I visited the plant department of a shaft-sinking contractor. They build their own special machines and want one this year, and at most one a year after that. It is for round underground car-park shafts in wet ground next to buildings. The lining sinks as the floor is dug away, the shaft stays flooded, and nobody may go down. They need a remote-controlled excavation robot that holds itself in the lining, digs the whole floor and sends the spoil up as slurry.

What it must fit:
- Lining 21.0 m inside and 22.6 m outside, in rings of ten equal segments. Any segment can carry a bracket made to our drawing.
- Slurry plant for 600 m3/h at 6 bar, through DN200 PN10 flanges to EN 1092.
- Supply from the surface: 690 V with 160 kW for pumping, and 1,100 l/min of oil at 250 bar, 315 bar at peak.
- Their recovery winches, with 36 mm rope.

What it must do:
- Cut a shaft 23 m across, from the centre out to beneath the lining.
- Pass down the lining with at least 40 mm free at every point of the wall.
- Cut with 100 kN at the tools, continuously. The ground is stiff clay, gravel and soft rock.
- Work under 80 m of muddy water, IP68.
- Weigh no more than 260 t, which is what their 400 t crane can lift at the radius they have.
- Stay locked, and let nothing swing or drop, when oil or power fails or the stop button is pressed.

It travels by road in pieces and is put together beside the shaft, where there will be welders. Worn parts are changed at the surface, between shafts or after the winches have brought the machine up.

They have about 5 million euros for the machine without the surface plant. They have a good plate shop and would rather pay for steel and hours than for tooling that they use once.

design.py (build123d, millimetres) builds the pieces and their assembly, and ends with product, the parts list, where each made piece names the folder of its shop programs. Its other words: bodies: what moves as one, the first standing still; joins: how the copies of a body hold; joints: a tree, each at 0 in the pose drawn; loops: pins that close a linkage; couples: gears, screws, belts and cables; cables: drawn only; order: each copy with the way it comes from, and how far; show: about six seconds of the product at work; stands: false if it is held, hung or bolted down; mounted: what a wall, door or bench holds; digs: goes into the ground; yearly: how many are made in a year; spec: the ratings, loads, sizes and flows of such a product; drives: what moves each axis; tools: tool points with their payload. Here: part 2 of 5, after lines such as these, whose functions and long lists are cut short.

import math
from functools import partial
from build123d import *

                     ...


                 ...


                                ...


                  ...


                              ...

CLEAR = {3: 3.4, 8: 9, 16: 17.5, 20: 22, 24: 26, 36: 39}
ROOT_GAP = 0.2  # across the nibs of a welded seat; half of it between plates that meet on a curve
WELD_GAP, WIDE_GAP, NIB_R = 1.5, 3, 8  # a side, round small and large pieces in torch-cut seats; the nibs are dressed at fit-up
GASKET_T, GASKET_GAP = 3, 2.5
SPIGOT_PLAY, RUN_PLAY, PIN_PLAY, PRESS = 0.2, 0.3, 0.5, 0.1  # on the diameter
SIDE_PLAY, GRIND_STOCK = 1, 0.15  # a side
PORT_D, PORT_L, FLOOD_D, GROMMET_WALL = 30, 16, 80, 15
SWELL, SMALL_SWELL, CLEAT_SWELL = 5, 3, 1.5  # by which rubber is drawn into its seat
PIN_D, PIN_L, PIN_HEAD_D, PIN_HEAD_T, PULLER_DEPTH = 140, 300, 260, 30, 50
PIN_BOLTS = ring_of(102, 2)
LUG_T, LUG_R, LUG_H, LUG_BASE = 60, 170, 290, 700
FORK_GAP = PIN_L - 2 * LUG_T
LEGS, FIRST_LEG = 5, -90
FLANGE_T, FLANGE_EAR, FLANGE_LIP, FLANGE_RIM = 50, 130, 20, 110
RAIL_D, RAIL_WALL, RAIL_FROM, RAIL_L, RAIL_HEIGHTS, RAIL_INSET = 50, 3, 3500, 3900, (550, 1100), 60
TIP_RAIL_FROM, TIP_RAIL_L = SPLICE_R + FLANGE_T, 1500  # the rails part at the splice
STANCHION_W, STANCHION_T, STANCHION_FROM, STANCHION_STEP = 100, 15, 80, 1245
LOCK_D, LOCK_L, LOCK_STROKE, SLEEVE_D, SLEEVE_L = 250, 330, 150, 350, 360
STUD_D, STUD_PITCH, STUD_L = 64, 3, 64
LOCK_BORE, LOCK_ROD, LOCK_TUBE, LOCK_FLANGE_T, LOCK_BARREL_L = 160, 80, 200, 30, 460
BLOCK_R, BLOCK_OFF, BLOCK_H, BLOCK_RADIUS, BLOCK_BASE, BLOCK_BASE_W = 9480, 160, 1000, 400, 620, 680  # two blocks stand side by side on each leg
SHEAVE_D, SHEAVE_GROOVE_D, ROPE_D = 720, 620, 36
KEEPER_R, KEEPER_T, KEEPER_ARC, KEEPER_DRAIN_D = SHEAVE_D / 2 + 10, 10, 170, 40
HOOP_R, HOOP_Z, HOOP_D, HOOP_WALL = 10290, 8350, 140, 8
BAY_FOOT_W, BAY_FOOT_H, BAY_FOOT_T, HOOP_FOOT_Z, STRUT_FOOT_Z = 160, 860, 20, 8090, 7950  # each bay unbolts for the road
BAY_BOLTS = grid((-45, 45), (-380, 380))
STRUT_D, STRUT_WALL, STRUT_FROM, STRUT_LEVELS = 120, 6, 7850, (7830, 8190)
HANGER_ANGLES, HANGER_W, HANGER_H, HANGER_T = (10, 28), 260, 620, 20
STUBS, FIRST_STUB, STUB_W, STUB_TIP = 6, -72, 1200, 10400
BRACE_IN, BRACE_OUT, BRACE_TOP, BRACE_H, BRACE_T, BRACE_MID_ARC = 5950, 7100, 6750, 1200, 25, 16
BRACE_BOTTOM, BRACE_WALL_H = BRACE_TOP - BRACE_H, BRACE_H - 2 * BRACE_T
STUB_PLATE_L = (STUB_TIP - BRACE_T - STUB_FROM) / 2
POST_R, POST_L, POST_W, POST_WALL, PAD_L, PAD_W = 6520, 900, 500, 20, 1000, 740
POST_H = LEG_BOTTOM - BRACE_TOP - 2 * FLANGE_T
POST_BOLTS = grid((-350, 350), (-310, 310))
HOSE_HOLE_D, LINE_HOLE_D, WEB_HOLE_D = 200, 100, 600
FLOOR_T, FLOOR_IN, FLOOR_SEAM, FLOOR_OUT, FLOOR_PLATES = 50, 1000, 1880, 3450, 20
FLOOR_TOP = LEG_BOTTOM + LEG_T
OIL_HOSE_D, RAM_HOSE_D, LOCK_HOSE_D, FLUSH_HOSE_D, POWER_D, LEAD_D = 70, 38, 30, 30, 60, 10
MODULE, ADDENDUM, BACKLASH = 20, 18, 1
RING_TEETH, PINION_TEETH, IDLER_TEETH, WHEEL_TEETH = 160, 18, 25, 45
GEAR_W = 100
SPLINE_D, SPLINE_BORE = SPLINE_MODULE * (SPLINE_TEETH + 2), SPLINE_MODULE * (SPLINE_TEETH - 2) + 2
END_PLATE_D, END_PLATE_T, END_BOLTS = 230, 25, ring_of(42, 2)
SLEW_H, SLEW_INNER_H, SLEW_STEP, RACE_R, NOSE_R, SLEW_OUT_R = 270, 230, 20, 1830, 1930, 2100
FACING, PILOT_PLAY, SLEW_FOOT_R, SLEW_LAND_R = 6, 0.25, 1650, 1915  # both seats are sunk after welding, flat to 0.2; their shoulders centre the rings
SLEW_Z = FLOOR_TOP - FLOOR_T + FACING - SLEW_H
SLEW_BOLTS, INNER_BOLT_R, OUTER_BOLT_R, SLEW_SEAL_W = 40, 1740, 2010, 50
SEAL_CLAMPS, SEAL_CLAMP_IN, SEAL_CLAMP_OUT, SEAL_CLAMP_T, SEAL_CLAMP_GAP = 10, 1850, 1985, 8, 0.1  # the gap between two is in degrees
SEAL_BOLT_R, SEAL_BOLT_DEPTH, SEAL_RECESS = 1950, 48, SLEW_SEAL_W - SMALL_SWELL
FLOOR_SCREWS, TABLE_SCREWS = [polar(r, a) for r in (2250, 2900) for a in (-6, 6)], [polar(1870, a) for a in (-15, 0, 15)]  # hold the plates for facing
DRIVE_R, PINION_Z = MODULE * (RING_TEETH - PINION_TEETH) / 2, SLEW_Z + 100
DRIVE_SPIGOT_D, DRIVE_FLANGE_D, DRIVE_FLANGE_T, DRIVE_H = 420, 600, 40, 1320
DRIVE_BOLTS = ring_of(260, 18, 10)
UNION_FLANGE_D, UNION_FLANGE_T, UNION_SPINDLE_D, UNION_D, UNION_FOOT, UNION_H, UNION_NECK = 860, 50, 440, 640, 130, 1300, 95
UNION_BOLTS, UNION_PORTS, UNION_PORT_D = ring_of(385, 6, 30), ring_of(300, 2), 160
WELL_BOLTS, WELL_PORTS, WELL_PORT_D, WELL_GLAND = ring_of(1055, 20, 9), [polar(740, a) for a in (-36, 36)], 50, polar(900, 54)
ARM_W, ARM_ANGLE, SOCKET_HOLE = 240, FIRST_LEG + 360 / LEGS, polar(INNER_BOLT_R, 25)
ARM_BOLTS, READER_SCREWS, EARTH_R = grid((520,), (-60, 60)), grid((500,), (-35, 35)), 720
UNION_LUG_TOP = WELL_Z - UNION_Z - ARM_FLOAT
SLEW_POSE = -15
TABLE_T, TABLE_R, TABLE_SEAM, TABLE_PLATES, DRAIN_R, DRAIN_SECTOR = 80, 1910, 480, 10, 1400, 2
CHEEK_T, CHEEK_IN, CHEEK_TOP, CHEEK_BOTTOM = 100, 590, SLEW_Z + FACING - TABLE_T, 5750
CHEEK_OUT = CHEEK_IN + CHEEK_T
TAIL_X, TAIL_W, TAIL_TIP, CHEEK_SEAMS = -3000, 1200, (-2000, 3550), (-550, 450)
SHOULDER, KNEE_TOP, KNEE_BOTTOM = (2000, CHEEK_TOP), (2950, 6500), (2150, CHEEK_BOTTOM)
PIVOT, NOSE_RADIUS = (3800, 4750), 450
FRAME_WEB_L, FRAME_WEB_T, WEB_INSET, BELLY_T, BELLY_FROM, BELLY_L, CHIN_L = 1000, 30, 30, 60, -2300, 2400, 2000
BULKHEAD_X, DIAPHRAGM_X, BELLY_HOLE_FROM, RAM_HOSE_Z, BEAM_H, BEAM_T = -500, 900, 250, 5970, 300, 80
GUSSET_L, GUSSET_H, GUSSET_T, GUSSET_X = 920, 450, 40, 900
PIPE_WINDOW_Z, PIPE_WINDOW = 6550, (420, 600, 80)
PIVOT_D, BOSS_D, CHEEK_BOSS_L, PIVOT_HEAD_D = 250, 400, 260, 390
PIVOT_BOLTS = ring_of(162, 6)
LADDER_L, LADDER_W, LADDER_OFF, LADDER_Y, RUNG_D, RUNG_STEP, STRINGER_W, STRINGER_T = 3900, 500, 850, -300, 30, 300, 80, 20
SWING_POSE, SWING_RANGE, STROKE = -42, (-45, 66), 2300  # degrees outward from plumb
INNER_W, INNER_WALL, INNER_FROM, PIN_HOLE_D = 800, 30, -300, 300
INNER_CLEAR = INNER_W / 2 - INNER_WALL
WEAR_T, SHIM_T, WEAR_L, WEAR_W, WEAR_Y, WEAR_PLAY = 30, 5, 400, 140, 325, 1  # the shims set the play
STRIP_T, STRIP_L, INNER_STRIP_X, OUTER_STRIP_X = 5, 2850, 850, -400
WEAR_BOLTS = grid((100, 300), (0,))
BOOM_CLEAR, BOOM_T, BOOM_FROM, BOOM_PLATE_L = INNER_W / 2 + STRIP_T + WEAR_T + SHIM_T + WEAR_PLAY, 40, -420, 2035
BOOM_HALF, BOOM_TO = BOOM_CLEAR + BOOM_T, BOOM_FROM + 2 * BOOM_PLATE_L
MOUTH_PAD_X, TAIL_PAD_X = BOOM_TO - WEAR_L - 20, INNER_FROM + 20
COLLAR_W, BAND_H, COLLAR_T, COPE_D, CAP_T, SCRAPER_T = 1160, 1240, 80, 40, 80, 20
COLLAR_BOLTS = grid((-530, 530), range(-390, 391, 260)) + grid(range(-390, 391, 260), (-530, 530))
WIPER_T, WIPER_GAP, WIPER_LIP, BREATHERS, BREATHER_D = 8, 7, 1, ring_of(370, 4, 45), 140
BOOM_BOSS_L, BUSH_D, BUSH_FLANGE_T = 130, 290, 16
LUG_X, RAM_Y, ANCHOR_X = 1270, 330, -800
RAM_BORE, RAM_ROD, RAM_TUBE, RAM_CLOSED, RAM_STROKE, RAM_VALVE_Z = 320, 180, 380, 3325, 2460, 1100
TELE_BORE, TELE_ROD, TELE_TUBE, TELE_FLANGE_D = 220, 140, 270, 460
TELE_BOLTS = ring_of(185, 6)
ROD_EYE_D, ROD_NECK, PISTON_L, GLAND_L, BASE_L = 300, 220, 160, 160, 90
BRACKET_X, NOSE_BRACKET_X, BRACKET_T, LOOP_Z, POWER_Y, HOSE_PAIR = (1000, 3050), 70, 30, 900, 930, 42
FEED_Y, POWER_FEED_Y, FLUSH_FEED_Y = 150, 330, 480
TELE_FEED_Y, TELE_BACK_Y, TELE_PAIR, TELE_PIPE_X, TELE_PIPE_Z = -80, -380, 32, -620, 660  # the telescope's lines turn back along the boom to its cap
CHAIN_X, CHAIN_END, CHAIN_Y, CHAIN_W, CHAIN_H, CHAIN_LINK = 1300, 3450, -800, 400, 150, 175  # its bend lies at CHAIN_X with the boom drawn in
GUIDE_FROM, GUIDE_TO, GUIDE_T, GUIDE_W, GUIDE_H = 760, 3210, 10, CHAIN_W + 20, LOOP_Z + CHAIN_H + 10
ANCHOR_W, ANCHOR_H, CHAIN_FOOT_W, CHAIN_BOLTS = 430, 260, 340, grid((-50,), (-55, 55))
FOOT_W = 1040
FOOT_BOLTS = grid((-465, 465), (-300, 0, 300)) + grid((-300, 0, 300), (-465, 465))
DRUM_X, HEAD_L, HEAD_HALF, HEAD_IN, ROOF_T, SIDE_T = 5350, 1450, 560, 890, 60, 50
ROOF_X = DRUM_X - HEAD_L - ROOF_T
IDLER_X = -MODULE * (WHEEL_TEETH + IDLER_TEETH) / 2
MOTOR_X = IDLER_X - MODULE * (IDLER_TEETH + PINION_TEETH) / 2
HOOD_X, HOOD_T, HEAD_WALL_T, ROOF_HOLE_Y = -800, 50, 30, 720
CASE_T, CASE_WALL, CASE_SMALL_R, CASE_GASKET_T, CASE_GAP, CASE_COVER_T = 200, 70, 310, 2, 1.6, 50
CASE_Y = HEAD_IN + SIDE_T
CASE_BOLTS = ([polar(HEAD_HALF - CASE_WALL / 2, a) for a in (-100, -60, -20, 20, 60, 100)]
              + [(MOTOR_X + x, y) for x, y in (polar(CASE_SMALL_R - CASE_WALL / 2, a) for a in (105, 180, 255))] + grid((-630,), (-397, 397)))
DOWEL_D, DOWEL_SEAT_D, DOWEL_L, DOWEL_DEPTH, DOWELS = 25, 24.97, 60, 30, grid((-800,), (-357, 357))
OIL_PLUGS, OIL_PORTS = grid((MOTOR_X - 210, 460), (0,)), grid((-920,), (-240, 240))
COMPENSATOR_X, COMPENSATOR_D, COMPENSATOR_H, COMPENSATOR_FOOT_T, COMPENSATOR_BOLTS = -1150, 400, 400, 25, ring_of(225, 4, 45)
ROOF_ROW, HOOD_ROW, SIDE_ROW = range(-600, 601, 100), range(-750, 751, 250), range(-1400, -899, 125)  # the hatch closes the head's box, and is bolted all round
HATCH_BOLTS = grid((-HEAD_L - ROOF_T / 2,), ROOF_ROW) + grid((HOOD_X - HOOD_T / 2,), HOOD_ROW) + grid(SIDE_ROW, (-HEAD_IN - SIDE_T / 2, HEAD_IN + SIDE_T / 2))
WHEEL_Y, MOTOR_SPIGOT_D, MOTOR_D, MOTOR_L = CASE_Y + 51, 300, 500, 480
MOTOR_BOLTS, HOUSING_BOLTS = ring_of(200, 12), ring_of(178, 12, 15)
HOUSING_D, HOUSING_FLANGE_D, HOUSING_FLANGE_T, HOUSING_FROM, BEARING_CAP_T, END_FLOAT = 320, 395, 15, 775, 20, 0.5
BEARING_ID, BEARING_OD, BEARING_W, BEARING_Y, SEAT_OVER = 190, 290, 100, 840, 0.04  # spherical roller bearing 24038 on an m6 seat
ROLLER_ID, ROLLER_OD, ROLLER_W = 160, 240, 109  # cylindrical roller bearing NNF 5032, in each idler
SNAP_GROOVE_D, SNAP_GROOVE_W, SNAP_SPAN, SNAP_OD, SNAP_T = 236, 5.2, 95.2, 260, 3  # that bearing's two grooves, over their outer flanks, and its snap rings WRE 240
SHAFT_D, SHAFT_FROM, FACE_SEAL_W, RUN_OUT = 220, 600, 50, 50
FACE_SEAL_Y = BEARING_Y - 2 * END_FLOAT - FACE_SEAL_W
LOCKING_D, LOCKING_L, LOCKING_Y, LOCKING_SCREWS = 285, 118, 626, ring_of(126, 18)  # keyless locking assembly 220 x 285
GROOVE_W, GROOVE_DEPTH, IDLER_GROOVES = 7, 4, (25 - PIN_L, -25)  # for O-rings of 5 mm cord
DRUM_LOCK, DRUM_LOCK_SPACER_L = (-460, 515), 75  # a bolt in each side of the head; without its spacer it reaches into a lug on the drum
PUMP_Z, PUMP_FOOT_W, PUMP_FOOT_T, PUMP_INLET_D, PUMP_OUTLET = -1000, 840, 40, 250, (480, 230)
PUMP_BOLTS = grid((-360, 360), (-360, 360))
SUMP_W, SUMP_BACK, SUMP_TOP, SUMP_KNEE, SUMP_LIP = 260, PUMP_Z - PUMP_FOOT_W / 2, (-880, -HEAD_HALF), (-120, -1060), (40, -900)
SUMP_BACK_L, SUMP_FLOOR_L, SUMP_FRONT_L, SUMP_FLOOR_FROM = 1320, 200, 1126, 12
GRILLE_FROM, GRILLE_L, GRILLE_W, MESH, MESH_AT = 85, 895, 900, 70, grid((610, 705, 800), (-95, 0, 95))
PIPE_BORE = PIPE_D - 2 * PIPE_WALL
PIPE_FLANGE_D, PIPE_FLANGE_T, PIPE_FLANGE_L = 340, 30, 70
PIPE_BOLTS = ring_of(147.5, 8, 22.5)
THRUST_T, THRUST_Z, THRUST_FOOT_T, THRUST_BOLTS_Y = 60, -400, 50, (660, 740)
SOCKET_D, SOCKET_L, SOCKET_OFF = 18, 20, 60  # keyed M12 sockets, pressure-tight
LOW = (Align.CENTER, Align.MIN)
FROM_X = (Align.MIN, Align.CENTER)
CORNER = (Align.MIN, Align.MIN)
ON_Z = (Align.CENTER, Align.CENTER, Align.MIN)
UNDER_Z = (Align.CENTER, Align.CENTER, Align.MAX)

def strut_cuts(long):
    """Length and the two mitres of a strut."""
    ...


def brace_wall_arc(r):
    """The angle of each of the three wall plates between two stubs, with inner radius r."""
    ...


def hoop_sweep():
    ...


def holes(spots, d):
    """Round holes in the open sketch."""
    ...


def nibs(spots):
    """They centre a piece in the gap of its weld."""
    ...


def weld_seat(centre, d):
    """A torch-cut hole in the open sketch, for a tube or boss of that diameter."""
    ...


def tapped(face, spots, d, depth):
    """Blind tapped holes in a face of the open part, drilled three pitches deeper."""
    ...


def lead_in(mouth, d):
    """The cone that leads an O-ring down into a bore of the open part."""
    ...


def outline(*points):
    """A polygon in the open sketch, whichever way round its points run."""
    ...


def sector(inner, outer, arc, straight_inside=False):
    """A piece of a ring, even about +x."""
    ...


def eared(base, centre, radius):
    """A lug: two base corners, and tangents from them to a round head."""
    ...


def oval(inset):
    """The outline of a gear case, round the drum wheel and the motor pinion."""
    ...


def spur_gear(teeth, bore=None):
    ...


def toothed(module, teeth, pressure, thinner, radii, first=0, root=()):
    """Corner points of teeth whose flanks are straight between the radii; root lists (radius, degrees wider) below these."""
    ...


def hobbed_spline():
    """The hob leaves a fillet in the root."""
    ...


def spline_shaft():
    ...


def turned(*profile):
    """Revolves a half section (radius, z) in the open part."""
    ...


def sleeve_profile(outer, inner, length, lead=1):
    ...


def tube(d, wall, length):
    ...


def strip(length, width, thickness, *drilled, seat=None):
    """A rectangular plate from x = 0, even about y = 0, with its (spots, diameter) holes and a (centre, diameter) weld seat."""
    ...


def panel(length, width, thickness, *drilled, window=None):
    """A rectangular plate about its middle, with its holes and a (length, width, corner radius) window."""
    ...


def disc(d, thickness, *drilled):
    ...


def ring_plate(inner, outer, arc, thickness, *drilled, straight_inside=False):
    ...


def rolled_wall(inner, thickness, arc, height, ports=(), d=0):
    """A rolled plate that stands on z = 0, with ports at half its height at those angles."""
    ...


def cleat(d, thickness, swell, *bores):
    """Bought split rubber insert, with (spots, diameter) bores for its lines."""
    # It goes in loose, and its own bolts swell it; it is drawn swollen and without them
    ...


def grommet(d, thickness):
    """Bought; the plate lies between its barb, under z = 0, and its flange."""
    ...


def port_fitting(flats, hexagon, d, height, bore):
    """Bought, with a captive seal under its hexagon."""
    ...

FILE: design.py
def make_lock_rod():
    shoulder, piston = LOCK_L - SLEEVE_L, 100 + LOCK_STROKE
    with BuildPart() as p:
        turned((0, shoulder - STUD_L), (STUD_D / 2, shoulder - STUD_L), (STUD_D / 2, shoulder), (LOCK_ROD / 2, shoulder), (LOCK_ROD / 2, piston),
               (LOCK_BORE / 2 - 0.1, piston), (LOCK_BORE / 2 - 0.1, piston + 80), (0, piston + 80))
    return p.part


def make_block_base():
    return panel(BLOCK_BASE, BLOCK_BASE_W, LUG_T)


def make_block_cheek():
    with BuildPart() as p:
        with BuildSketch():
            add(eared([(-BLOCK_BASE / 2, LUG_T - BLOCK_H), (BLOCK_BASE / 2, LUG_T - BLOCK_H)], (0, 0), BLOCK_RADIUS))
            holes([(0, 0)], PIN_D + PIN_PLAY)
            holes(PIN_BOLTS, 20)
        extrude(amount=LUG_T)
    return p.part


def make_rope_keeper():
    """Lies 10 off the sheave's rim, so that a slack rope stays in the groove."""
    return rolled_wall(KEEPER_R, KEEPER_T, KEEPER_ARC, FORK_GAP, (0,), KEEPER_DRAIN_D)


def make_sheave():
    """Bought; it is drawn as one piece with its sealed bearing"""
    hub, bore, rim, groove = FORK_GAP / 2 - SIDE_PLAY, PIN_D / 2 + 0.05, SHEAVE_D / 2, SHEAVE_GROOVE_D / 2
    half = [(bore, hub), (130, hub), (130, 25), (groove - 30, 25), (groove, 55), (rim, 55), (rim, 45), (groove, 20)]
    with BuildPart() as p:
        turned(*half, *[(r, -z) for r, z in half[::-1]])
    return p.part


def pin_profile(d, length, head_d, grooves=(), stock=0):
    """Half section of a pin whose head stands on z = 0."""
    shank, floor = d / 2 + stock, d / 2 - GROOVE_DEPTH
    cuts = [point for z in grooves for point in ((shank, z - GROOVE_W / 2), (floor, z - GROOVE_W / 2), (floor, z + GROOVE_W / 2), (shank, z + GROOVE_W / 2))]
    return [(0, -length), (d / 2 - 3, -length), (shank, 8 * (1 + stock / 3) - length), *cuts, (shank, 0), (head_d / 2, 0), (head_d / 2, PIN_HEAD_T - 2), (head_d / 2 - 2, PIN_HEAD_T), (0, PIN_HEAD_T)]


def headed_pin(profile, bolts, d, puller=24):
    """A puller is screwed into the middle of its head."""
    with BuildPart() as p:
        turned(*profile)
        with Locations(*bolts):
            Cylinder(CLEAR[d] / 2, PIN_HEAD_T, align=ON_Z, mode=Mode.SUBTRACT)
        tapped(Plane.XY.offset(PIN_HEAD_T), [(0, 0)], puller, PULLER_DEPTH)
    return p.part


def make_pin():
    return headed_pin(pin_profile(PIN_D, PIN_L, PIN_HEAD_D), PIN_BOLTS, 20)


def make_load_pin():
    """Bought; it weighs what hangs on its sheave."""
    with BuildPart() as p:
        add(make_pin())
        with Locations((SOCKET_OFF, 0, PIN_HEAD_T)):
            Cylinder(SOCKET_D / 2, SOCKET_L, align=ON_Z)
    return p.part


def make_stanchion():
    with BuildPart() as p:
        with BuildSketch():
            Rectangle(STANCHION_W, RAIL_HEIGHTS[-1], align=LOW)
            with Locations((0, RAIL_HEIGHTS[-1])):
                Circle(STANCHION_W / 2)
            for h in RAIL_HEIGHTS:
                weld_seat((0, h), RAIL_D)
        extrude(amount=STANCHION_T)
    return p.part


def make_handrail():
    return tube(RAIL_D, RAIL_WALL, RAIL_L)


def make_tip_handrail():
    return tube(RAIL_D, RAIL_WALL, TIP_RAIL_L)


def make_rail_plug():
    """Bought ribbed plug; its shoulder lies on z = 0."""
    with BuildPart() as p:
        Cylinder(RAIL_D / 2, 5, align=ON_Z)
        Cylinder(RAIL_D / 2 - RAIL_WALL + PRESS / 2, 15, align=UNDER_Z)
    return p.part


def make_hoop_arc():
    with BuildPart() as p:
        with BuildSketch(Plane.XZ):
            with Locations((HOOP_R, 0)):
                Circle(HOOP_D / 2)
                Circle(HOOP_D / 2 - HOOP_WALL, mode=Mode.SUBTRACT)
        revolve(axis=Axis.Z, revolution_arc=hoop_sweep())
    return p.part


def strut(long):
    length, first, last = strut_cuts(long)
    with BuildPart() as p:
        with BuildSketch(Plane.YZ.offset(-STRUT_D)):
            Circle(STRUT_D / 2)
            Circle(STRUT_D / 2 - STRUT_WALL, mode=Mode.SUBTRACT)
        extrude(amount=length + 2 * STRUT_D)
        split(bisect_by=Plane((0, 0, 0), z_dir=(*polar(1, -first), 0)), keep=Keep.TOP)
        split(bisect_by=Plane((length, 0, 0), z_dir=(*polar(1, -last), 0)), keep=Keep.BOTTOM)
    return p.part


def make_long_strut():
    return strut(True)


def make_short_strut():
    return strut(False)


def make_hanger():
    with BuildPart() as p:
        with BuildSketch():
            Rectangle(HANGER_W, HANGER_H, align=(Align.CENTER, Align.MAX))
            fillet(vertices().group_by(Axis.Y)[0], 40)
            holes([(0, 0)], HOOP_D + ROOT_GAP)  # saddle for the tube ring
        extrude(amount=HANGER_T)
    return p.part


def make_bay_foot():
    return panel(BAY_FOOT_W, BAY_FOOT_H, BAY_FOOT_T, (BAY_BOLTS, CLEAR[24]))


# ---- Ring brace; it travels in arcs and is butt welded at the shaft, as the legs' roots are. Each box has holes low and high, to flood and drain


def make_brace_plate():
    return ring_plate(BRACE_IN, BRACE_OUT, BRACE_MID_ARC, BRACE_T, ([(POST_R, 0)], FLOOD_D))


def make_brace_end_plate():
    with BuildPart() as p:
        with BuildSketch():
            add(sector(BRACE_IN, BRACE_OUT, 360 / STUBS - BRACE_MID_ARC))
            with Locations((0, STUB_W / 2)):
                Rectangle(STUB_TIP, STUB_TIP, align=CORNER, mode=Mode.INTERSECT)  # butts on the stub's side
        extrude(amount=BRACE_T)
    return p.part


def make_brace_inner_wall():
    return rolled_wall(BRACE_IN, BRACE_T, brace_wall_arc(BRACE_IN), BRACE_WALL_H)


def make_brace_outer_wall():
    return rolled_wall(BRACE_OUT - BRACE_T, BRACE_T, brace_wall_arc(BRACE_OUT - BRACE_T), BRACE_WALL_H)


def make_stub_plate():
    return strip(STUB_PLATE_L, STUB_W, BRACE_T)


def make_stub_web():
    return strip(STUB_PLATE_L, BRACE_WALL_H, BRACE_T)


def make_stub_cap():
    return panel(STUB_W, BRACE_H, BRACE_T, (ring_of(BRACE_H / 2 - 60, 2, 90), FLOOD_D / 2))


def make_post():
    with BuildPart() as p:
        with BuildSketch():
            RectangleRounded(POST_L, POST_W, 2 * POST_WALL)
            RectangleRounded(POST_L - 2 * POST_WALL, POST_W - 2 * POST_WALL, POST_WALL, mode=Mode.SUBTRACT)
        extrude(amount=POST_H)
        with BuildSketch(Plane.XZ):
            with Locations((0, 40), (0, POST_H - 40)):
                Circle(16)
        extrude(amount=POST_W, both=True, mode=Mode.SUBTRACT)
    return p.part


def make_post_flange():
    return panel(PAD_L, PAD_W, FLANGE_T, (POST_BOLTS, CLEAR[36]), ([(0, 0)], HOSE_HOLE_D))


def make_leg_pad():
    return panel(PAD_L, PAD_W, FLANGE_T, (POST_BOLTS, 36))


# ---- Slewing ring and its drives


def slew_bolts(r):
    return ring_of(r, SLEW_BOLTS, 180 / SLEW_BOLTS)


def make_slewing_inner_ring():
    """Bought: the nose runs between three rows of rollers."""
    pitch_r, teeth_from = MODULE * RING_TEETH / 2, PINION_Z - SLEW_Z - 10
    with BuildPart() as p:
        turned((SLEW_FOOT_R, 0), (RACE_R - 2, 0), (RACE_R, 2), (RACE_R, 90), (NOSE_R, 90), (NOSE_R, 170), (RACE_R, 170), (RACE_R, SLEW_INNER_H),
               (pitch_r - 2 * MODULE, SLEW_INNER_H), (pitch_r - 2 * MODULE, teeth_from), (SLEW_FOOT_R, teeth_from))
        with BuildSketch():
            outline(*toothed(MODULE, RING_TEETH, 20, -BACKLASH, (pitch_r - 0.75 * MODULE, pitch_r, pitch_r + 1.25 * MODULE), FIRST_LEG + 180 / LEGS - SLEW_POSE))
            with Locations(*slew_bolts(INNER_BOLT_R)):
                Circle(CLEAR[36] / 2)
        extrude(amount=SLEW_INNER_H, mode=Mode.SUBTRACT)
    return p.part


def make_slewing_outer_ring():
    race, groove, seal, relief = RACE_R + 1.5, NOSE_R + 1.5, RACE_R + SLEW_SEAL_W, SLEW_H - 2 * FACING
    with BuildPart() as p:
        turned((seal, SLEW_STEP), (SLEW_OUT_R, SLEW_STEP), (SLEW_OUT_R, SLEW_H - 2), (SLEW_OUT_R - 2, SLEW_H), (SLEW_LAND_R, SLEW_H), (SLEW_LAND_R, relief), (race, relief),
               (race, 170.1), (groove, 170.1), (groove, 89.9), (race, 89.9), (race, SLEW_STEP + SEAL_RECESS), (seal, SLEW_STEP + SEAL_RECESS))
        tapped(Plane((0, 0, SLEW_STEP), x_dir=(1, 0, 0), z_dir=(0, 0, -1)), slew_bolts(SEAL_BOLT_R), 16, SEAL_BOLT_DEPTH)
        with Locations(*[(x, y, SLEW_H) for x, y in slew_bolts(OUTER_BOLT_R)]):
            Cylinder(18, 60, align=UNDER_Z, mode=Mode.SUBTRACT)
    return p.part


def make_slew_seal():
    """Bought: two lips face the mud and the upper one the oil. Grease is fed between them, and the inner ring presses them back by 4."""
    heel, back = RACE_R + 30, RACE_R + SLEW_SEAL_W + SWELL
    lip = [(heel, 6), (RACE_R - 4, 0), (RACE_R - 4, 3), (heel, 16)]
    with BuildPart() as p:
        turned((back, SLEW_SEAL_W), (back, 0), (heel, 0), *lip, *shifted(lip, 0, 14), *[(r, SEAL_RECESS - z) for r, z in lip[::-1]], (heel, SLEW_SEAL_W))
    return p.part


def make_seal_clamp():
    """A segment of the ring that nips the slew seal in its recess, and holds it against the well's pressure."""
    arc = 360 / SEAL_CLAMPS
    spots = [(x, y) for x, y in slew_bolts(SEAL_BOLT_R) if abs(heading(x, y)) < arc / 2]
    return ring_plate(SEAL_CLAMP_IN, SEAL_CLAMP_OUT, arc - SEAL_CLAMP_GAP, SEAL_CLAMP_T, (spots, CLEAR[16]))


def make_slew_drive():
    """Bought: planetary gearbox, spring-applied brake and piston motor; its flange stands on z = 0."""
    # Its spigot is 1 mm off centre, and turning the drive by a bolt hole sets the backlash; it is drawn centred
    nose = PINION_Z + GEAR_W + 15 - FLOOR_TOP
    with BuildPart() as p:
        turned((110.1, nose), (165, nose), (165, -FLOOR_T), (DRIVE_SPIGOT_D / 2 - 2, -FLOOR_T), (DRIVE_SPIGOT_D / 2, 2 - FLOOR_T), (DRIVE_SPIGOT_D / 2, 0),
               (DRIVE_FLANGE_D / 2, 0), (DRIVE_FLANGE_D / 2, DRIVE_FLANGE_T), (200, DRIVE_FLANGE_T), (200, 220), (220, 240), (220, 480), (190, 500), (190, 680),
               (165, 700), (165, 900), (125, 900), (125, 1200), (100, 1230), (0, 1230), (0, 280), (110.1, 280), (110.1, 240.1), (140.1, 240.1), (140.1, 199.9), (110.1, 199.9))
        with Locations((0, 0, 1230)):
            Box(180, 140, DRIVE_H - 1230, align=ON_Z)  # port block with the counterbalance valve
        with Locations(*[(x, 0, DRIVE_H) for x in (-SOCKET_OFF, SOCKET_OFF)]):
            Cylinder(SOCKET_D / 2, SOCKET_L, align=ON_Z)  # the brake switch's lead plugs into either
        with Locations(*DRIVE_BOLTS):
            Cylinder(CLEAR[24] / 2, DRIVE_FLANGE_T, align=ON_Z, mode=Mode.SUBTRACT)
    return p.part


def make_slew_drive_shaft():
    shoulder = PINION_Z + GEAR_W - FLOOR_TOP
    with BuildPart() as p:
        turned((0, shoulder), (110, shoulder), (110, 200), (140, 200), (140, 240), (0, 240))
        with BuildSketch(Plane.XY.offset(shoulder)):
            outline(*spline_shaft())
        extrude(amount=1 - GEAR_W)
        tapped(Plane((0, 0, shoulder + 1 - GEAR_W), x_dir=(1, 0, 0), z_dir=(0, 0, -1)), END_BOLTS, 24, 45)
    return p.part


def make_pinion():
    return spur_gear(PINION_TEETH)


def make_end_plate():
    with BuildPart() as p:
        with BuildSketch():
            Circle(END_PLATE_D / 2)
            holes(END_BOLTS, CLEAR[24])
        extrude(amount=END_PLATE_T)
    return p.part


def make_union_rotor():
    """Bought: slurry through the middle, oil ways and slip rings round it. Its neck passes the table and ends in a DN200 flange face."""
    spindle, neck = UNION_SPINDLE_D / 2, PIPE_FLANGE_D / 2
    with BuildPart() as p:
        turned((PIPE_BORE / 2, -UNION_NECK), (neck, -UNION_NECK), (neck, 0), (UNION_FLANGE_D / 2, 0), (UNION_FLANGE_D / 2, UNION_FLANGE_T), (spindle, UNION_FLANGE_T),
               (spindle, 200), (spindle + 30, 200), (spindle + 30, 260), (spindle, 260), (spindle, UNION_H - 100), (PIPE_BORE / 2, UNION_H - 100))
        tapped(Plane((0, 0, -UNION_NECK), x_dir=(1, 0, 0), z_dir=(0, 0, -1)), PIPE_BOLTS, 20, 40)
        with Locations(*UNION_BOLTS):
            Cylinder(CLEAR[24] / 2, UNION_FLANGE_T, align=ON_Z, mode=Mode.SUBTRACT)
    return p.part


def union_ways():
    return ([(0, 0)], PIPE_FLANGE_D + 2 * WELD_GAP), (UNION_PORTS, UNION_PORT_D)


def make_union_gasket():
    return disc(UNION_FLANGE_D, GASKET_T, *union_ways(), (UNION_BOLTS, CLEAR[24]))


def make_union_stator():
    spindle = UNION_SPINDLE_D / 2 + 0.2
    with BuildPart() as p:
        turned((spindle, UNION_FOOT), (UNION_D / 2, UNION_FOOT), (UNION_D / 2, 850), (UNION_D / 2 + 20, 850), (UNION_D / 2 + 20, UNION_H - 120), (spindle + 40, UNION_H),
               (PIPE_BORE / 2, UNION_H), (PIPE_BORE / 2, UNION_H - 99), (spindle, UNION_H - 99), (spindle, 260.1), (spindle + 30, 260.1), (spindle + 30, 199.9), (spindle, 199.9))
        with BuildSketch(Plane.XY.offset(UNION_FOOT)):
            with Locations((UNION_D / 2 - 40, 0)):
                Rectangle(320, ARM_W, align=FROM_X)
        extrude(amount=UNION_LUG_TOP - UNION_FOOT)  # lug that the well's cover holds
        tapped(Plane.XY.offset(UNION_LUG_TOP), ARM_BOLTS, 24, 40)
        tapped(Plane((0, 0, UNION_FOOT), x_dir=(1, 0, 0), z_dir=(0, 0, -1)), READER_SCREWS, 8, 20)
        tapped(Plane.XY.offset(UNION_H), PIPE_BOLTS, 20, 40)
    return p.part


def make_encoder_ring():
    return tube(UNION_FLANGE_D + 40, 20 + PRESS / 2, UNION_FLANGE_T - 10)


def make_encoder_head():
    with BuildPart() as p:
        with Locations((READER_SCREWS[0][0], 0, UNION_FOOT)):
            Box(96, 100, 12, align=UNDER_Z)
            Box(96, 40, UNION_FOOT - 15, align=UNDER_Z)
        with Locations(*[(x, y, UNION_FOOT) for x, y in READER_SCREWS]):
            Cylinder(CLEAR[8] / 2, 12, align=UNDER_Z, mode=Mode.SUBTRACT)
    return p.part


# ---- Turning frame


def table_seat():
    """The radii of the inner ring's seat."""
    return SLEW_FOOT_R - 10, RACE_R + PILOT_PLAY


def table_sector(*drilled):
    spots = [polar(INNER_BOLT_R, a * 180 / SLEW_BOLTS) for a in (-3, -1, 1, 3)]
    with BuildPart() as p:
        add(ring_plate(TABLE_SEAM, TABLE_R, 360 / TABLE_PLATES, TABLE_T, (spots, 36), (TABLE_SCREWS, CLEAR[8]), *drilled, straight_inside=True))
        with BuildSketch(Plane.XY.offset(TABLE_T)):
            add(sector(*table_seat(), 90))
        extrude(amount=FACING, dir=(0, 0, -1), mode=Mode.SUBTRACT)
    return p.part


def make_table_sector():
    return table_sector()


def make_drain_sector():
    return table_sector(([(DRAIN_R, 0)], PORT_D))


def make_table_centre():
    with BuildPart() as p:
        with BuildSketch():
            RegularPolygon(TABLE_SEAM, TABLE_PLATES, major_radius=False, rotation=180 / TABLE_PLATES)
            for spots, d in union_ways():
                holes(spots, d)
            holes(UNION_BOLTS, 24)
        extrude(amount=TABLE_T)
    return p.part


def cheek(*corners, window=None):
    with BuildPart() as p:
        with BuildSketch():
            outline(*corners)
            if window:
                with Locations((0, PIPE_WINDOW_Z)):
                    RectangleRounded(*window, mode=Mode.SUBTRACT)
        extrude(amount=CHEEK_T)
    return p.part


def make_rear_cheek():
    return cheek((TAIL_X, CHEEK_BOTTOM), (CHEEK_SEAMS[0], CHEEK_BOTTOM), (CHEEK_SEAMS[0], CHEEK_TOP), (-SHOULDER[0], CHEEK_TOP), (TAIL_X, CHEEK_BOTTOM + 400))


def middle_cheek(window):
    return cheek(*[(CHEEK_SEAMS[k], z) for k, z in ((0, CHEEK_BOTTOM), (1, CHEEK_BOTTOM), (1, CHEEK_TOP), (0, CHEEK_TOP))], window=window)


def make_middle_cheek():
    return middle_cheek(None)


def make_pipe_cheek():
    """The bend under the union is unbolted and drawn through its window."""
    return middle_cheek(PIPE_WINDOW)


def make_front_cheek():
    return cheek((CHEEK_SEAMS[1], CHEEK_BOTTOM), KNEE_BOTTOM, KNEE_TOP, SHOULDER, (CHEEK_SEAMS[1], CHEEK_TOP))


def make_tail_cheek():
    return cheek((TAIL_X, CHEEK_BOTTOM), TAIL_TIP, (TAIL_X + TAIL_W, TAIL_TIP[1]), (TAIL_X + TAIL_W, CHEEK_BOTTOM))


def make_nose_cheek():
    with BuildPart() as p:
        with BuildSketch():
            add(eared([KNEE_TOP, KNEE_BOTTOM], PIVOT, NOSE_RADIUS))
            weld_seat(PIVOT, BOSS_D)
        extrude(amount=CHEEK_T)
    return p.part


def make_frame_web():
    return strip(FRAME_WEB_L, 2 * CHEEK_IN, FRAME_WEB_T)


def make_open_frame_web():
    return strip(FRAME_WEB_L, 2 * CHEEK_IN, FRAME_WEB_T, ([(FRAME_WEB_L / 2, 0)], WEB_HOLE_D))


def make_web_grommet():
    return grommet(WEB_HOLE_D, FRAME_WEB_T)


def make_bulkhead():
    """From table to belly, over the front of the cylinders' lugs."""
    return strip(CHEEK_TOP - CHEEK_BOTTOM - BELLY_T, 2 * CHEEK_IN, BELLY_T, ([(FRAME_WEB_L / 2, 0)], WEB_HOLE_D), (grid((CHEEK_TOP - RAM_HOSE_Z,), (-RAM_Y, RAM_Y)), HOSE_HOLE_D))


def make_bulkhead_grommet():
    return grommet(WEB_HOLE_D, BELLY_T)


def make_belly_beam():
    return strip(BEAM_H, 2 * CHEEK_OUT, BEAM_T)


def make_belly_plate():
    return strip(BELLY_L, 2 * CHEEK_IN, BELLY_T, (grid((BELLY_L - BELLY_HOLE_FROM,), (-RAM_Y, RAM_Y)), HOSE_HOLE_D))


def make_chin_plate():
    return strip(CHIN_L, 2 * CHEEK_IN, FRAME_WEB_T)


def make_table_gusset():
    with BuildPart() as p:
        with BuildSketch():
            outline((0, 0), (0, -GUSSET_H), (60, -GUSSET_H), (GUSSET_L, -40), (GUSSET_L, 0))
        extrude(amount=GUSSET_T)
    return p.part


def make_lug():
    with BuildPart() as p:
        with BuildSketch():
            add(eared([(-LUG_BASE / 2, -LUG_H), (LUG_BASE / 2, -LUG_H)], (0, 0), LUG_R))
            holes([(0, 0)], PIN_D + PIN_PLAY)
            holes(PIN_BOLTS, 20)
        extrude(amount=LUG_T)
    return p.part


def make_cheek_boss():
    with BuildPart() as p:
        turned(*sleeve_profile(BOSS_D, PIVOT_D + PIN_PLAY, CHEEK_BOSS_L))
        tapped(Plane.XY.offset(CHEEK_BOSS_L), PIVOT_BOLTS, 24, 40)
    return p.part


def pivot_length():
    return CHEEK_IN + CHEEK_BOSS_L - BOOM_CLEAR - 9


def make_pivot_pin():
    return headed_pin(pin_profile(PIVOT_D, pivot_length(), PIVOT_HEAD_D), PIVOT_BOLTS, 24, puller=36)


def make_ladder_stringer():
    with BuildPart() as p:
        with BuildSketch():
            Rectangle(STRINGER_W, STRINGER_T)
        extrude(amount=LADDER_L)
    return p.part


def make_ladder_stay():
    with BuildPart() as p:
        with BuildSketch():
            Rectangle(STRINGER_W, STRINGER_T)
        extrude(amount=LADDER_OFF)
    return p.part


def make_ladder_rung():
    with BuildPart() as p:
        Cylinder(RUNG_D / 2, LADDER_W - STRINGER_T, align=ON_Z)
    return p.part


# ---- Boom


def make_boom_root_side():
    return strip(BOOM_PLATE_L, 2 * BOOM_CLEAR, BOOM_T, seat=((-BOOM_FROM, 0), BOSS_D))


def make_boom_root_plate():
    return strip(BOOM_PLATE_L, 2 * BOOM_HALF, BOOM_T)


def pad_bolts(x):
    """Those of a wall's two wear pads, which lie at its edges, over the plates that stand behind it."""
    return shifted(WEAR_BOLTS, x, WEAR_Y) + shifted(WEAR_BOLTS, x, -WEAR_Y)


def mouth_bolts():
    return pad_bolts(MOUTH_PAD_X - BOOM_FROM - BOOM_PLATE_L)


def make_boom_mouth_side():
    return strip(BOOM_PLATE_L, 2 * BOOM_CLEAR, BOOM_T, (mouth_bolts(), CLEAR[24]))


def make_boom_mouth_plate():
    return strip(BOOM_PLATE_L, 2 * BOOM_HALF, BOOM_T, (mouth_bolts(), CLEAR[24]))


def collar(height, *drilled):
    """A frame round the boom; its corners are relieved to pass the boom's seams."""
    edges, half = (-BOOM_HALF, BOOM_HALF), BOOM_HALF + WIDE_GAP
    with BuildPart() as p:
        with BuildSketch():
            Rectangle(COLLAR_W, height)
            Rectangle(2 * half, 2 * half, mode=Mode.SUBTRACT)
            nibs(grid((-half, half), (-WEAR_Y, WEAR_Y)) + grid((-WEAR_Y, WEAR_Y), (-half, half)))
            Rectangle(2 * BOOM_HALF + ROOT_GAP, 2 * BOOM_HALF + ROOT_GAP, mode=Mode.SUBTRACT)
            holes(grid(edges, edges), COPE_D)
            for spots, d in drilled:
                holes(spots, d)
        extrude(amount=COLLAR_T)
    return p.part


def make_boom_collar():
    return collar(COLLAR_W, (COLLAR_BOLTS, 24))


def make_boom_band():
    return collar(BAND_H)


def make_hose_bracket():
    near, far, knee, top = TELE_BACK_Y - 150, FLUSH_FEED_Y + 90, LOOP_Z - 100, LOOP_Z + 150
    with BuildPart() as p:
        with BuildSketch():
            outline((-BOOM_HALF, BOOM_HALF), (BOOM_HALF, BOOM_HALF), (far, knee), (far, top), (near, top), (near, knee))
            holes(grid((FEED_Y, TELE_FEED_Y, TELE_BACK_Y), (LOOP_Z,)), HOSE_HOLE_D)
            holes(grid((POWER_FEED_Y, FLUSH_FEED_Y), (LOOP_Z,)), LINE_HOLE_D)
        extrude(amount=BRACKET_T)
    return p.part


def make_hose_cleat():
    return cleat(HOSE_HOLE_D, BRACKET_T, CLEAT_SWELL, (ring_of(HOSE_PAIR, 2), OIL_HOSE_D), ([(0, 0)], LEAD_D))


def make_telescope_cleat():
    return cleat(HOSE_HOLE_D, BRACKET_T, CLEAT_SWELL, (ring_of(TELE_PAIR, 2), RAM_HOSE_D), ([(0, 0)], LEAD_D))


def make_cable_cleat():
    return cleat(LINE_HOLE_D, BRACKET_T, CLEAT_SWELL, ([(0, 0)], POWER_D))


def make_flush_cleat():
    return cleat(LINE_HOLE_D, BRACKET_T, CLEAT_SWELL, ([(0, 0)], FLUSH_HOSE_D))


def make_guide_side():
    return strip(GUIDE_TO - GUIDE_FROM, GUIDE_H + 2 * GUIDE_T, GUIDE_T)


def make_guide_wall():
    return strip(GUIDE_TO - GUIDE_FROM, GUIDE_W, GUIDE_T)


def chain_ways():
    """Where the hoses and the pump's cable lie across the energy chain."""
    return (-ROOF_HOLE_Y - CHAIN_Y, 0), (-POWER_Y - CHAIN_Y, 0)


def make_chain_anchor():
    hoses, cable = chain_ways()
    return panel(ANCHOR_W, ANCHOR_H, BRACKET_T, ([hoses], HOSE_HOLE_D), ([cable], LINE_HOLE_D), (CHAIN_BOLTS, CLEAR[16]))


def make_chain_foot():
    return strip(ROOF_X - CHAIN_END, CHAIN_FOOT_W, BRACKET_T)


def energy_chain(length, bend=False):
    """Bought; a run lies along x, and ends in a block that is bolted to its anchor."""
    # It is drawn as two stiff parts, the upper run with the bend and the lower run
    with BuildPart() as p:
        with BuildSketch(Plane.YZ) as section:
            Rectangle(CHAIN_W, CHAIN_H)
            for middle, width in zip(chain_ways(), (HOSE_HOLE_D - 20, LINE_HOLE_D)):
                with Locations(middle):
                    Rectangle(width, CHAIN_H - 40, mode=Mode.SUBTRACT)
        extrude(amount=length)
        if bend:
            revolve(section.sketch, Axis((0, 0, -LOOP_Z / 2), (0, -1, 0)), 180)
        with Locations(*grid(range(CHAIN_LINK // 2, length - CHAIN_LINK, CHAIN_LINK), (0,))):
            Box(CHAIN_LINK - 50, CHAIN_W - 40, CHAIN_H, mode=Mode.SUBTRACT)  # between the cross bars
        tapped(Plane.YZ.offset(length), CHAIN_BOLTS, 16, 30)
    return p.part


def make_chain_bend():
    return energy_chain(GUIDE_TO - CHAIN_X, bend=True)


def make_chain_run():
    return energy_chain(CHAIN_END - CHAIN_X)


def make_boom_cap():
    """The boom breathes through it, at the end that is furthest from the spoil."""
    return panel(COLLAR_W, COLLAR_W, CAP_T, (COLLAR_BOLTS, CLEAR[24]), (TELE_BOLTS, CLEAR[36]), ([(0, 0)], HOSE_HOLE_D), (BREATHERS, BREATHER_D))


def make_scraper():
    """Knocks off stones and clay, and clamps the wiper."""
    window = INNER_W + 2 * STRIP_T + 6
    return panel(COLLAR_W, COLLAR_W, SCRAPER_T, (COLLAR_BOLTS, CLEAR[24]), window=(window, window, 3))


def make_boom_wiper():
    """Its lip presses on the inner boom and on the slide strips."""
    box, strips = INNER_W - 2 * WIPER_LIP, INNER_W + 2 * (STRIP_T - WIPER_LIP)
    with BuildPart() as p:
        with BuildSketch():
            Rectangle(COLLAR_W, COLLAR_W)
            Rectangle(box, box, mode=Mode.SUBTRACT)
            with PolarLocations(WEAR_Y, 4):
                Rectangle(WEAR_W - 2 * WIPER_LIP, strips, mode=Mode.SUBTRACT)
            holes(COLLAR_BOLTS, CLEAR[24])
        extrude(amount=WIPER_T)
    return p.part


def make_boom_boss():
    with BuildPart() as p:
        turned(*sleeve_profile(BOSS_D, BUSH_D, BOOM_BOSS_L))
    return p.part


def bush_profile(outer, inner, length, flange_d, flange_t, mouth=(1, 1)):
    """A flanged bush below z = 0, pressed into its seat; mouth is the width and length of the chamfer at each end of its bore."""
    a, b, (wide, long) = inner / 2, outer / 2, mouth
    return [(a + wide, -length), (b - 1, -length), (b, 3 - length), (b, 0), (flange_d / 2, 0), (flange_d / 2, flange_t), (a + wide, flange_t), (a, flange_t - long), (a, long - length)]


def make_pivot_bush():
    with BuildPart() as p:
        turned(*bush_profile(BUSH_D + PRESS, PIVOT_D + PIN_PLAY, BOOM_BOSS_L - 2, BOSS_D - 50, BUSH_FLANGE_T))
    return p.part


def make_wear_pad():
    return strip(WEAR_L, WEAR_W, WEAR_T, (WEAR_BOLTS, 24))


def make_pad_shim():
    return strip(WEAR_L, WEAR_W, SHIM_T, (WEAR_BOLTS, CLEAR[24]))


def make_slide_strip():
    """Bright stainless flat, in one length over the boom's seam; it is packed true to a straight edge, and welded with 309L wire."""
    return strip(STRIP_L, WEAR_W, STRIP_T)


def inner_plate_length():
    return (ROOF_X - FLANGE_T - INNER_FROM) / 2


def make_inner_tail_plate():
    return strip(inner_plate_length(), INNER_W, INNER_WALL, (pad_bolts(TAIL_PAD_X - INNER_FROM), CLEAR[24]))

def make_inner_tail_side():
    return strip(inner_plate_length(), 2 * INNER_CLEAR, INNER_WALL, (pad_bolts(TAIL_PAD_X - INNER_FROM), CLEAR[24]))


def make_inner_nose_plate():
    return strip(inner_plate_length(), INNER_W, INNER_WALL)


def make_inner_nose_side():
    """The rod's pin is drawn through its hole."""
    return strip(inner_plate_length(), 2 * INNER_CLEAR, INNER_WALL, ([(inner_plate_length() + FLANGE_T - LUG_H, 0)], PIN_HOLE_D))


def make_boom_plug():
    """Shuts the pin's hole against the spoil; the boom drains through its bore."""
    return cleat(PIN_HOLE_D, INNER_WALL, SWELL, ([(0, 0)], FLOOD_D / 2))


def make_boom_foot():
    return panel(FOOT_W, FOOT_W, FLANGE_T, (FOOT_BOLTS, CLEAR[36]), window=(INNER_W - 2 * INNER_WALL - 20, INNER_W - 2 * INNER_WALL - 20, 20))


def rod_eye(z, way):
    """A cylinder's eye at height z in the open part, its neck toward way."""
    with Locations((0, 0, z)):
        Cylinder(ROD_EYE_D / 2, FORK_GAP - 2 * SIDE_PLAY, rotation=(90, 0, 0))
        with Locations((0, 0, way * ROD_NECK / 2)):
            Box(0.7 * ROD_EYE_D, FORK_GAP - 2 * SIDE_PLAY, ROD_NECK)
        Cylinder(PIN_D / 2 + 0.1, FORK_GAP, rotation=(90, 0, 0), mode=Mode.SUBTRACT)


def barrel_profile(start, bore, rod, outer, stroke):
    room = start + BASE_L + PISTON_L + stroke
    return [(0, start), (outer / 2, start), (outer / 2, room), (outer / 2 + 15, room), (outer / 2 + 15, room + GLAND_L), (rod / 2 + 0.1, room + GLAND_L),
            (rod / 2 + 0.1, room), (bore / 2, room), (bore / 2, start + BASE_L), (0, start + BASE_L)]


def piston_rod(start, bore, rod, pin_z):
    with BuildPart() as p:
        turned((0, start + BASE_L), (bore / 2 - 0.1, start + BASE_L), (bore / 2 - 0.1, start + BASE_L + PISTON_L), (rod / 2, start + BASE_L + PISTON_L),
               (rod / 2, pin_z - ROD_NECK), (0, pin_z - ROD_NECK))
        rod_eye(pin_z, -1)
    return p.part


def make_swing_barrel():
    """Bought; its rear pin lies along y."""
    with BuildPart() as p:
        turned(*barrel_profile(ROD_NECK, RAM_BORE, RAM_ROD, RAM_TUBE, RAM_STROKE))
        rod_eye(0, 1)
        with Locations((RAM_TUBE / 2 + 30, 0, RAM_VALVE_Z)):
            Box(100, 140, 220)  # counterbalance valve and the transducer's plug
    return p.part


def make_swing_rod():
    return piston_rod(ROD_NECK, RAM_BORE, RAM_ROD, RAM_CLOSED)


def make_telescope_barrel():
    """Bought; ports, counterbalance valve and transducer are in its rear flange, on z = 0."""
    with BuildPart() as p:
        turned(*barrel_profile(0, TELE_BORE, TELE_ROD, TELE_TUBE, STROKE))
        Cylinder(TELE_FLANGE_D / 2, 60, align=ON_Z)
        with Locations(*TELE_BOLTS):
            Cylinder(18, 60, align=ON_Z, mode=Mode.SUBTRACT)
    return p.part


def make_telescope_rod():
    return piston_rod(0, TELE_BORE, TELE_ROD, ROOF_X - LUG_H - BOOM_FROM)


# ---- Cutter head


def make_head_side():
    with BuildPart() as p:
        with BuildSketch():
            Rectangle(HEAD_L, 2 * HEAD_HALF, align=(Align.MAX, Align.CENTER))
            Circle(HEAD_HALF)
            holes([(0, 0)], HOUSING_D + SPIGOT_PLAY)
            holes([(IDLER_X, 0)], PIN_D + RUN_PLAY)
            holes([(MOTOR_X, 0)], MOTOR_SPIGOT_D + SPIGOT_PLAY)
            holes(shifted(MOTOR_BOLTS, MOTOR_X), CLEAR[24])
            holes(OIL_PORTS, PORT_D)
            holes([DRUM_LOCK], 36)
        extrude(amount=SIDE_T)
        lead_in((IDLER_X, 0, SIDE_T), PIN_D + RUN_PLAY)
        tapped(Plane.XY.offset(SIDE_T), HOUSING_BOLTS, 16, 35)
        for s in (1, -1):  # both edges take the hatch's bolts, so that one piece serves either side
            tapped(Plane((0, s * HEAD_HALF, SIDE_T / 2), x_dir=(1, 0, 0), z_dir=(0, s, 0)), grid(SIDE_ROW, (0,)), 24, 40)
    return p.part


def make_head_roof():
    with BuildPart() as p:
        with BuildSketch():
            Rectangle(2 * CASE_Y, 2 * HEAD_HALF)
            holes(FOOT_BOLTS, 36)
            holes([(-ROOF_HOLE_Y, 0)], HOSE_HOLE_D)
            holes(grid(THRUST_BOLTS_Y, (THRUST_Z,)), 24)
        extrude(amount=ROOF_T)
        tapped(Plane((0, HEAD_HALF, ROOF_T / 2), x_dir=(1, 0, 0), z_dir=(0, 1, 0)), grid(ROOF_ROW, (0,)), 24, 40)
    return p.part


def make_hood():
    with BuildPart() as p:
        with BuildSketch():
            Rectangle(2 * HEAD_IN, 2 * HEAD_HALF)
        extrude(amount=HOOD_T)
        tapped(Plane((0, HEAD_HALF, HOOD_T / 2), x_dir=(1, 0, 0), z_dir=(0, 1, 0)), grid(HOOD_ROW, (0,)), 24, 40)
    return p.part


def make_head_back():
    return strip(HEAD_L + HOOD_X - HOOD_T, 2 * HEAD_IN, HEAD_WALL_T, (shifted(COMPENSATOR_BOLTS, HEAD_L + COMPENSATOR_X), 16))


def make_compensator():
    """Bought: a spring-loaded diaphragm keeps the oil 0.5 bar over the mud. It has a port with an O-ring in its foot, and two in its side."""
    body, foot = COMPENSATOR_D / 2, COMPENSATOR_D / 2 + 50
    with BuildPart() as p:
        turned((0, COMPENSATOR_FOOT_T), (WELL_PORT_D / 2, COMPENSATOR_FOOT_T), (WELL_PORT_D / 2, 0), (foot, 0), (foot, COMPENSATOR_FOOT_T), (body, COMPENSATOR_FOOT_T),
               (body, COMPENSATOR_H - 40), (body - 40, COMPENSATOR_H), (0, COMPENSATOR_H))
        with Locations(*COMPENSATOR_BOLTS):
            Cylinder(CLEAR[16] / 2, COMPENSATOR_FOOT_T, align=ON_Z, mode=Mode.SUBTRACT)
    return p.part


def make_hose_coupling():
    return port_fitting(36, 14, 26, 14 + PORT_L, 12)


def make_head_hatch():
    return strip(HEAD_L + ROOF_T + HOOD_X, 2 * CASE_Y, HEAD_WALL_T, ([(x + HEAD_L + ROOF_T, y) for x, y in HATCH_BOLTS], CLEAR[24]))


def make_gear_case():
    with BuildPart() as p:
        with BuildSketch():
            add(oval(0))
            add(oval(CASE_WALL), mode=Mode.SUBTRACT)
        extrude(amount=CASE_T)
        tapped(Plane.XY.offset(CASE_T), CASE_BOLTS, 24, 40)
        with Locations(*[(x, y, CASE_T) for x, y in DOWELS]):
            Cylinder(DOWEL_SEAT_D / 2, DOWEL_DEPTH + 3, align=UNDER_Z, mode=Mode.SUBTRACT)
    return p.part


def make_dowel():
    """Takes the idler's load from the cover to the case."""
    with BuildPart() as p:
        Cylinder(DOWEL_D / 2, DOWEL_L, align=ON_Z)
        chamfer(edges().filter_by(GeomType.CIRCLE), 2.5)
    return p.part


def make_case_gasket():
    with BuildPart() as p:
        with BuildSketch():
            add(oval(0))
            add(oval(CASE_WALL), mode=Mode.SUBTRACT)
            holes(CASE_BOLTS + DOWELS, CLEAR[24])
        extrude(amount=CASE_GASKET_T)
    return p.part


def make_case_cover():
    with BuildPart() as p:
        with BuildSketch():
            add(oval(0))
            holes(CASE_BOLTS, CLEAR[24])
            holes(OIL_PLUGS, PORT_D)  # to fill and to drain, with the boom plumb
            holes([(IDLER_X, 0)], PIN_D + RUN_PLAY)
        extrude(amount=CASE_COVER_T)
        lead_in((IDLER_X, 0, CASE_COVER_T), PIN_D + RUN_PLAY)
        tapped(Plane.XY.offset(CASE_COVER_T), shifted(PIN_BOLTS, IDLER_X), 20, 34)
        with Locations(*DOWELS):
            Cylinder((DOWEL_D + PIN_PLAY) / 2, DOWEL_L - DOWEL_DEPTH + 1, align=ON_Z, mode=Mode.SUBTRACT)
    return p.part


def make_pump_deck():
    depth = -SUMP_BACK - HEAD_HALF
    with BuildPart() as p:
        with BuildSketch():
            with Locations((0, SUMP_BACK - PUMP_Z)):
                Rectangle(PUMP_FOOT_W, depth, align=LOW)
            holes([(0, 0)], PUMP_INLET_D)
            holes(PUMP_BOLTS, 24)
        extrude(amount=ROOF_T)
    return p.part


def make_sump_side():
    with BuildPart() as p:
        with BuildSketch():
            outline((-HEAD_L, -HEAD_HALF), SUMP_TOP, SUMP_LIP, SUMP_KNEE, (-HEAD_L, SUMP_BACK))
        extrude(amount=HEAD_WALL_T)
    return p.part


def make_sump_back():
    """With the front and the sides it makes a duct of 260 x 250, in which the pump's 600 m3/h rise at 2.6 m/s."""
    return strip(SUMP_BACK_L, SUMP_W, HEAD_WALL_T)


def make_sump_front():
    return strip(SUMP_FRONT_L, SUMP_W, HEAD_WALL_T)


def make_sump_floor():
    return strip(SUMP_FLOOR_L, SUMP_W, HEAD_WALL_T)


def make_grille():
    """An apron 25 off the picks, which sweep its mouth clear; at 3.8 m/s it draws in stones that the pump passes."""
    with BuildPart() as p:
        with BuildSketch():
            Rectangle(GRILLE_L, GRILLE_W, align=FROM_X)
            with Locations(*MESH_AT):
                RectangleRounded(MESH, MESH, 6, mode=Mode.SUBTRACT)
        extrude(amount=HEAD_WALL_T)
    return p.part


def make_bearing_housing():
    """Its z runs outward from the middle of the drum; seal and bearing go in from outside."""
    top, seat, body, lip = CASE_Y + HOUSING_FLANGE_T, BEARING_OD / 2, HOUSING_D / 2, SHAFT_D / 2 + 6
    with BuildPart() as p:
        turned((lip, HOUSING_FROM), (body - 2, HOUSING_FROM), (body, HOUSING_FROM + 2), (body, CASE_Y), (HOUSING_FLANGE_D / 2, CASE_Y), (HOUSING_FLANGE_D / 2, top),
               (seat + 1, top), (seat, top - 3), (seat, FACE_SEAL_Y), (lip, FACE_SEAL_Y))
        with Locations(*[(x, y, CASE_Y) for x, y in HOUSING_BOLTS]):
            Cylinder(CLEAR[16] / 2, HOUSING_FLANGE_T, align=ON_Z, mode=Mode.SUBTRACT)
    return p.part


def make_bearing_cap():
    """Takes the drum's thrust toward its own side; its spigot is faced to suit, for the end float."""
    spigot = CASE_Y + HOUSING_FLANGE_T - BEARING_Y - BEARING_W - END_FLOAT
    with BuildPart() as p:
        turned(*bush_profile(BEARING_OD - SPIGOT_PLAY, BEARING_OD - 30, spigot, HOUSING_FLANGE_D, BEARING_CAP_T))
        with Locations(*HOUSING_BOLTS):
            Cylinder(CLEAR[16] / 2, BEARING_CAP_T, align=ON_Z, mode=Mode.SUBTRACT)
    return p.part


def inner_ring(bore, outer, width):
    with BuildPart() as p:
        turned(*sleeve_profile(bore + 36, bore, width, 2))
        with Locations((0, 0, width / 2)):
            Cylinder(outer / 2 - 12, width - 20)  # the two rows of rollers
            Cylinder(bore / 2, width - 20, mode=Mode.SUBTRACT)
    return p.part


def outer_ring(outer, width):
    with BuildPart() as p:
        turned(*sleeve_profile(outer, outer - 36, width, 2))
        with Locations((0, 0, width / 2)):
            Cylinder(outer / 2 - 11.9, width - 19.8, mode=Mode.SUBTRACT)
    return p.part


def make_bearing_inner_ring():
    return inner_ring(BEARING_ID, BEARING_OD, BEARING_W)


def make_bearing_outer_ring():
    return outer_ring(BEARING_OD, BEARING_W)


def make_idler_inner_ring():
    return inner_ring(ROLLER_ID, ROLLER_OD, ROLLER_W)


def make_idler_outer_ring():
    land = (ROLLER_W - SNAP_SPAN) / 2
    with BuildPart() as p:
        add(outer_ring(ROLLER_OD, ROLLER_W))
        with BuildSketch(Plane.XY.offset(land), Plane.XY.offset(ROLLER_W - land - SNAP_GROOVE_W)):
            Circle(SNAP_OD / 2)
            Circle(SNAP_GROOVE_D / 2, mode=Mode.SUBTRACT)
        extrude(amount=SNAP_GROOVE_W, mode=Mode.SUBTRACT)
    return p.part


def make_snap_ring():
    """Bought; two of them keep the idler on its bearing."""
    return ring_plate(SNAP_GROOVE_D / 2, SNAP_OD / 2, 356, SNAP_T)


def make_face_seal():
    """Bought; it lies against the housing's lip."""
    bore, outer, rim = SHAFT_D / 2 + 0.1, (BEARING_OD + PRESS) / 2, BEARING_OD / 2 - 12
    with BuildPart() as p:
        turned((bore, 0), (outer, 0), (outer, FACE_SEAL_W - 2), (outer - 2, FACE_SEAL_W), (rim, FACE_SEAL_W), (rim, FACE_SEAL_W - 5), (bore, FACE_SEAL_W - 5))
    return p.part


def drum_spline():
    return BEARING_Y + BEARING_W - 1 + RUN_OUT, WHEEL_Y + GEAR_W - 1


def drum_shaft_profile(stock=0):
    """Half section of the turned blank; z runs outward from the middle of the drum."""
    (start, end), body, spline, neck = drum_spline(), SHAFT_D / 2, SPLINE_D / 2, SPLINE_BORE / 2 - 4
    seat, seat_end = (BEARING_ID + SEAT_OVER) / 2 + stock, start - RUN_OUT
    return [(0, SHAFT_FROM), (body - 2, SHAFT_FROM), (body, SHAFT_FROM + 2), (body, BEARING_Y - 4), (body - 1.5, BEARING_Y), (seat, BEARING_Y), (seat, seat_end - 3),
            (BEARING_ID / 2 - 1, seat_end), (neck, seat_end), (neck, start), (spline, start), (spline, end - 3), (spline - 3, end), (0, end)]


def make_drum_shaft():
    """The two shafts are locked into the drum's hubs, and with it make one stiff beam on two bearings."""
    start, end = drum_spline()
    with BuildPart() as p:
        turned(*drum_shaft_profile())
        with BuildSketch(Plane.XY.offset(start)):
            Circle(SPLINE_D / 2 + 5)
            Polygon(*hobbed_spline(), align=None, mode=Mode.SUBTRACT)
        extrude(amount=end - start, mode=Mode.SUBTRACT)
        tapped(Plane.XY.offset(end), END_BOLTS, 24, 45)
    return p.part


def make_locking_assembly():
    """Bought; its screws draw its cones tight on shaft and hub, and are reached through the housing's bore."""
    with BuildPart() as p:
        turned(*sleeve_profile(LOCKING_D, SHAFT_D, LOCKING_L))
        with BuildSketch(Plane.XY.offset(LOCKING_L)):
            with Locations(*LOCKING_SCREWS):
                Circle(12)
                RegularPolygon(7, 6, major_radius=False, mode=Mode.SUBTRACT)
        extrude(amount=16)
    return p.part


def make_shaft_spacer():
    with BuildPart() as p:
        turned(*sleeve_profile(SHAFT_D - 2, SPLINE_D + 0.5, WHEEL_Y - BEARING_Y - BEARING_W))
    return p.part


def make_drum_wheel():
    return spur_gear(WHEEL_TEETH)
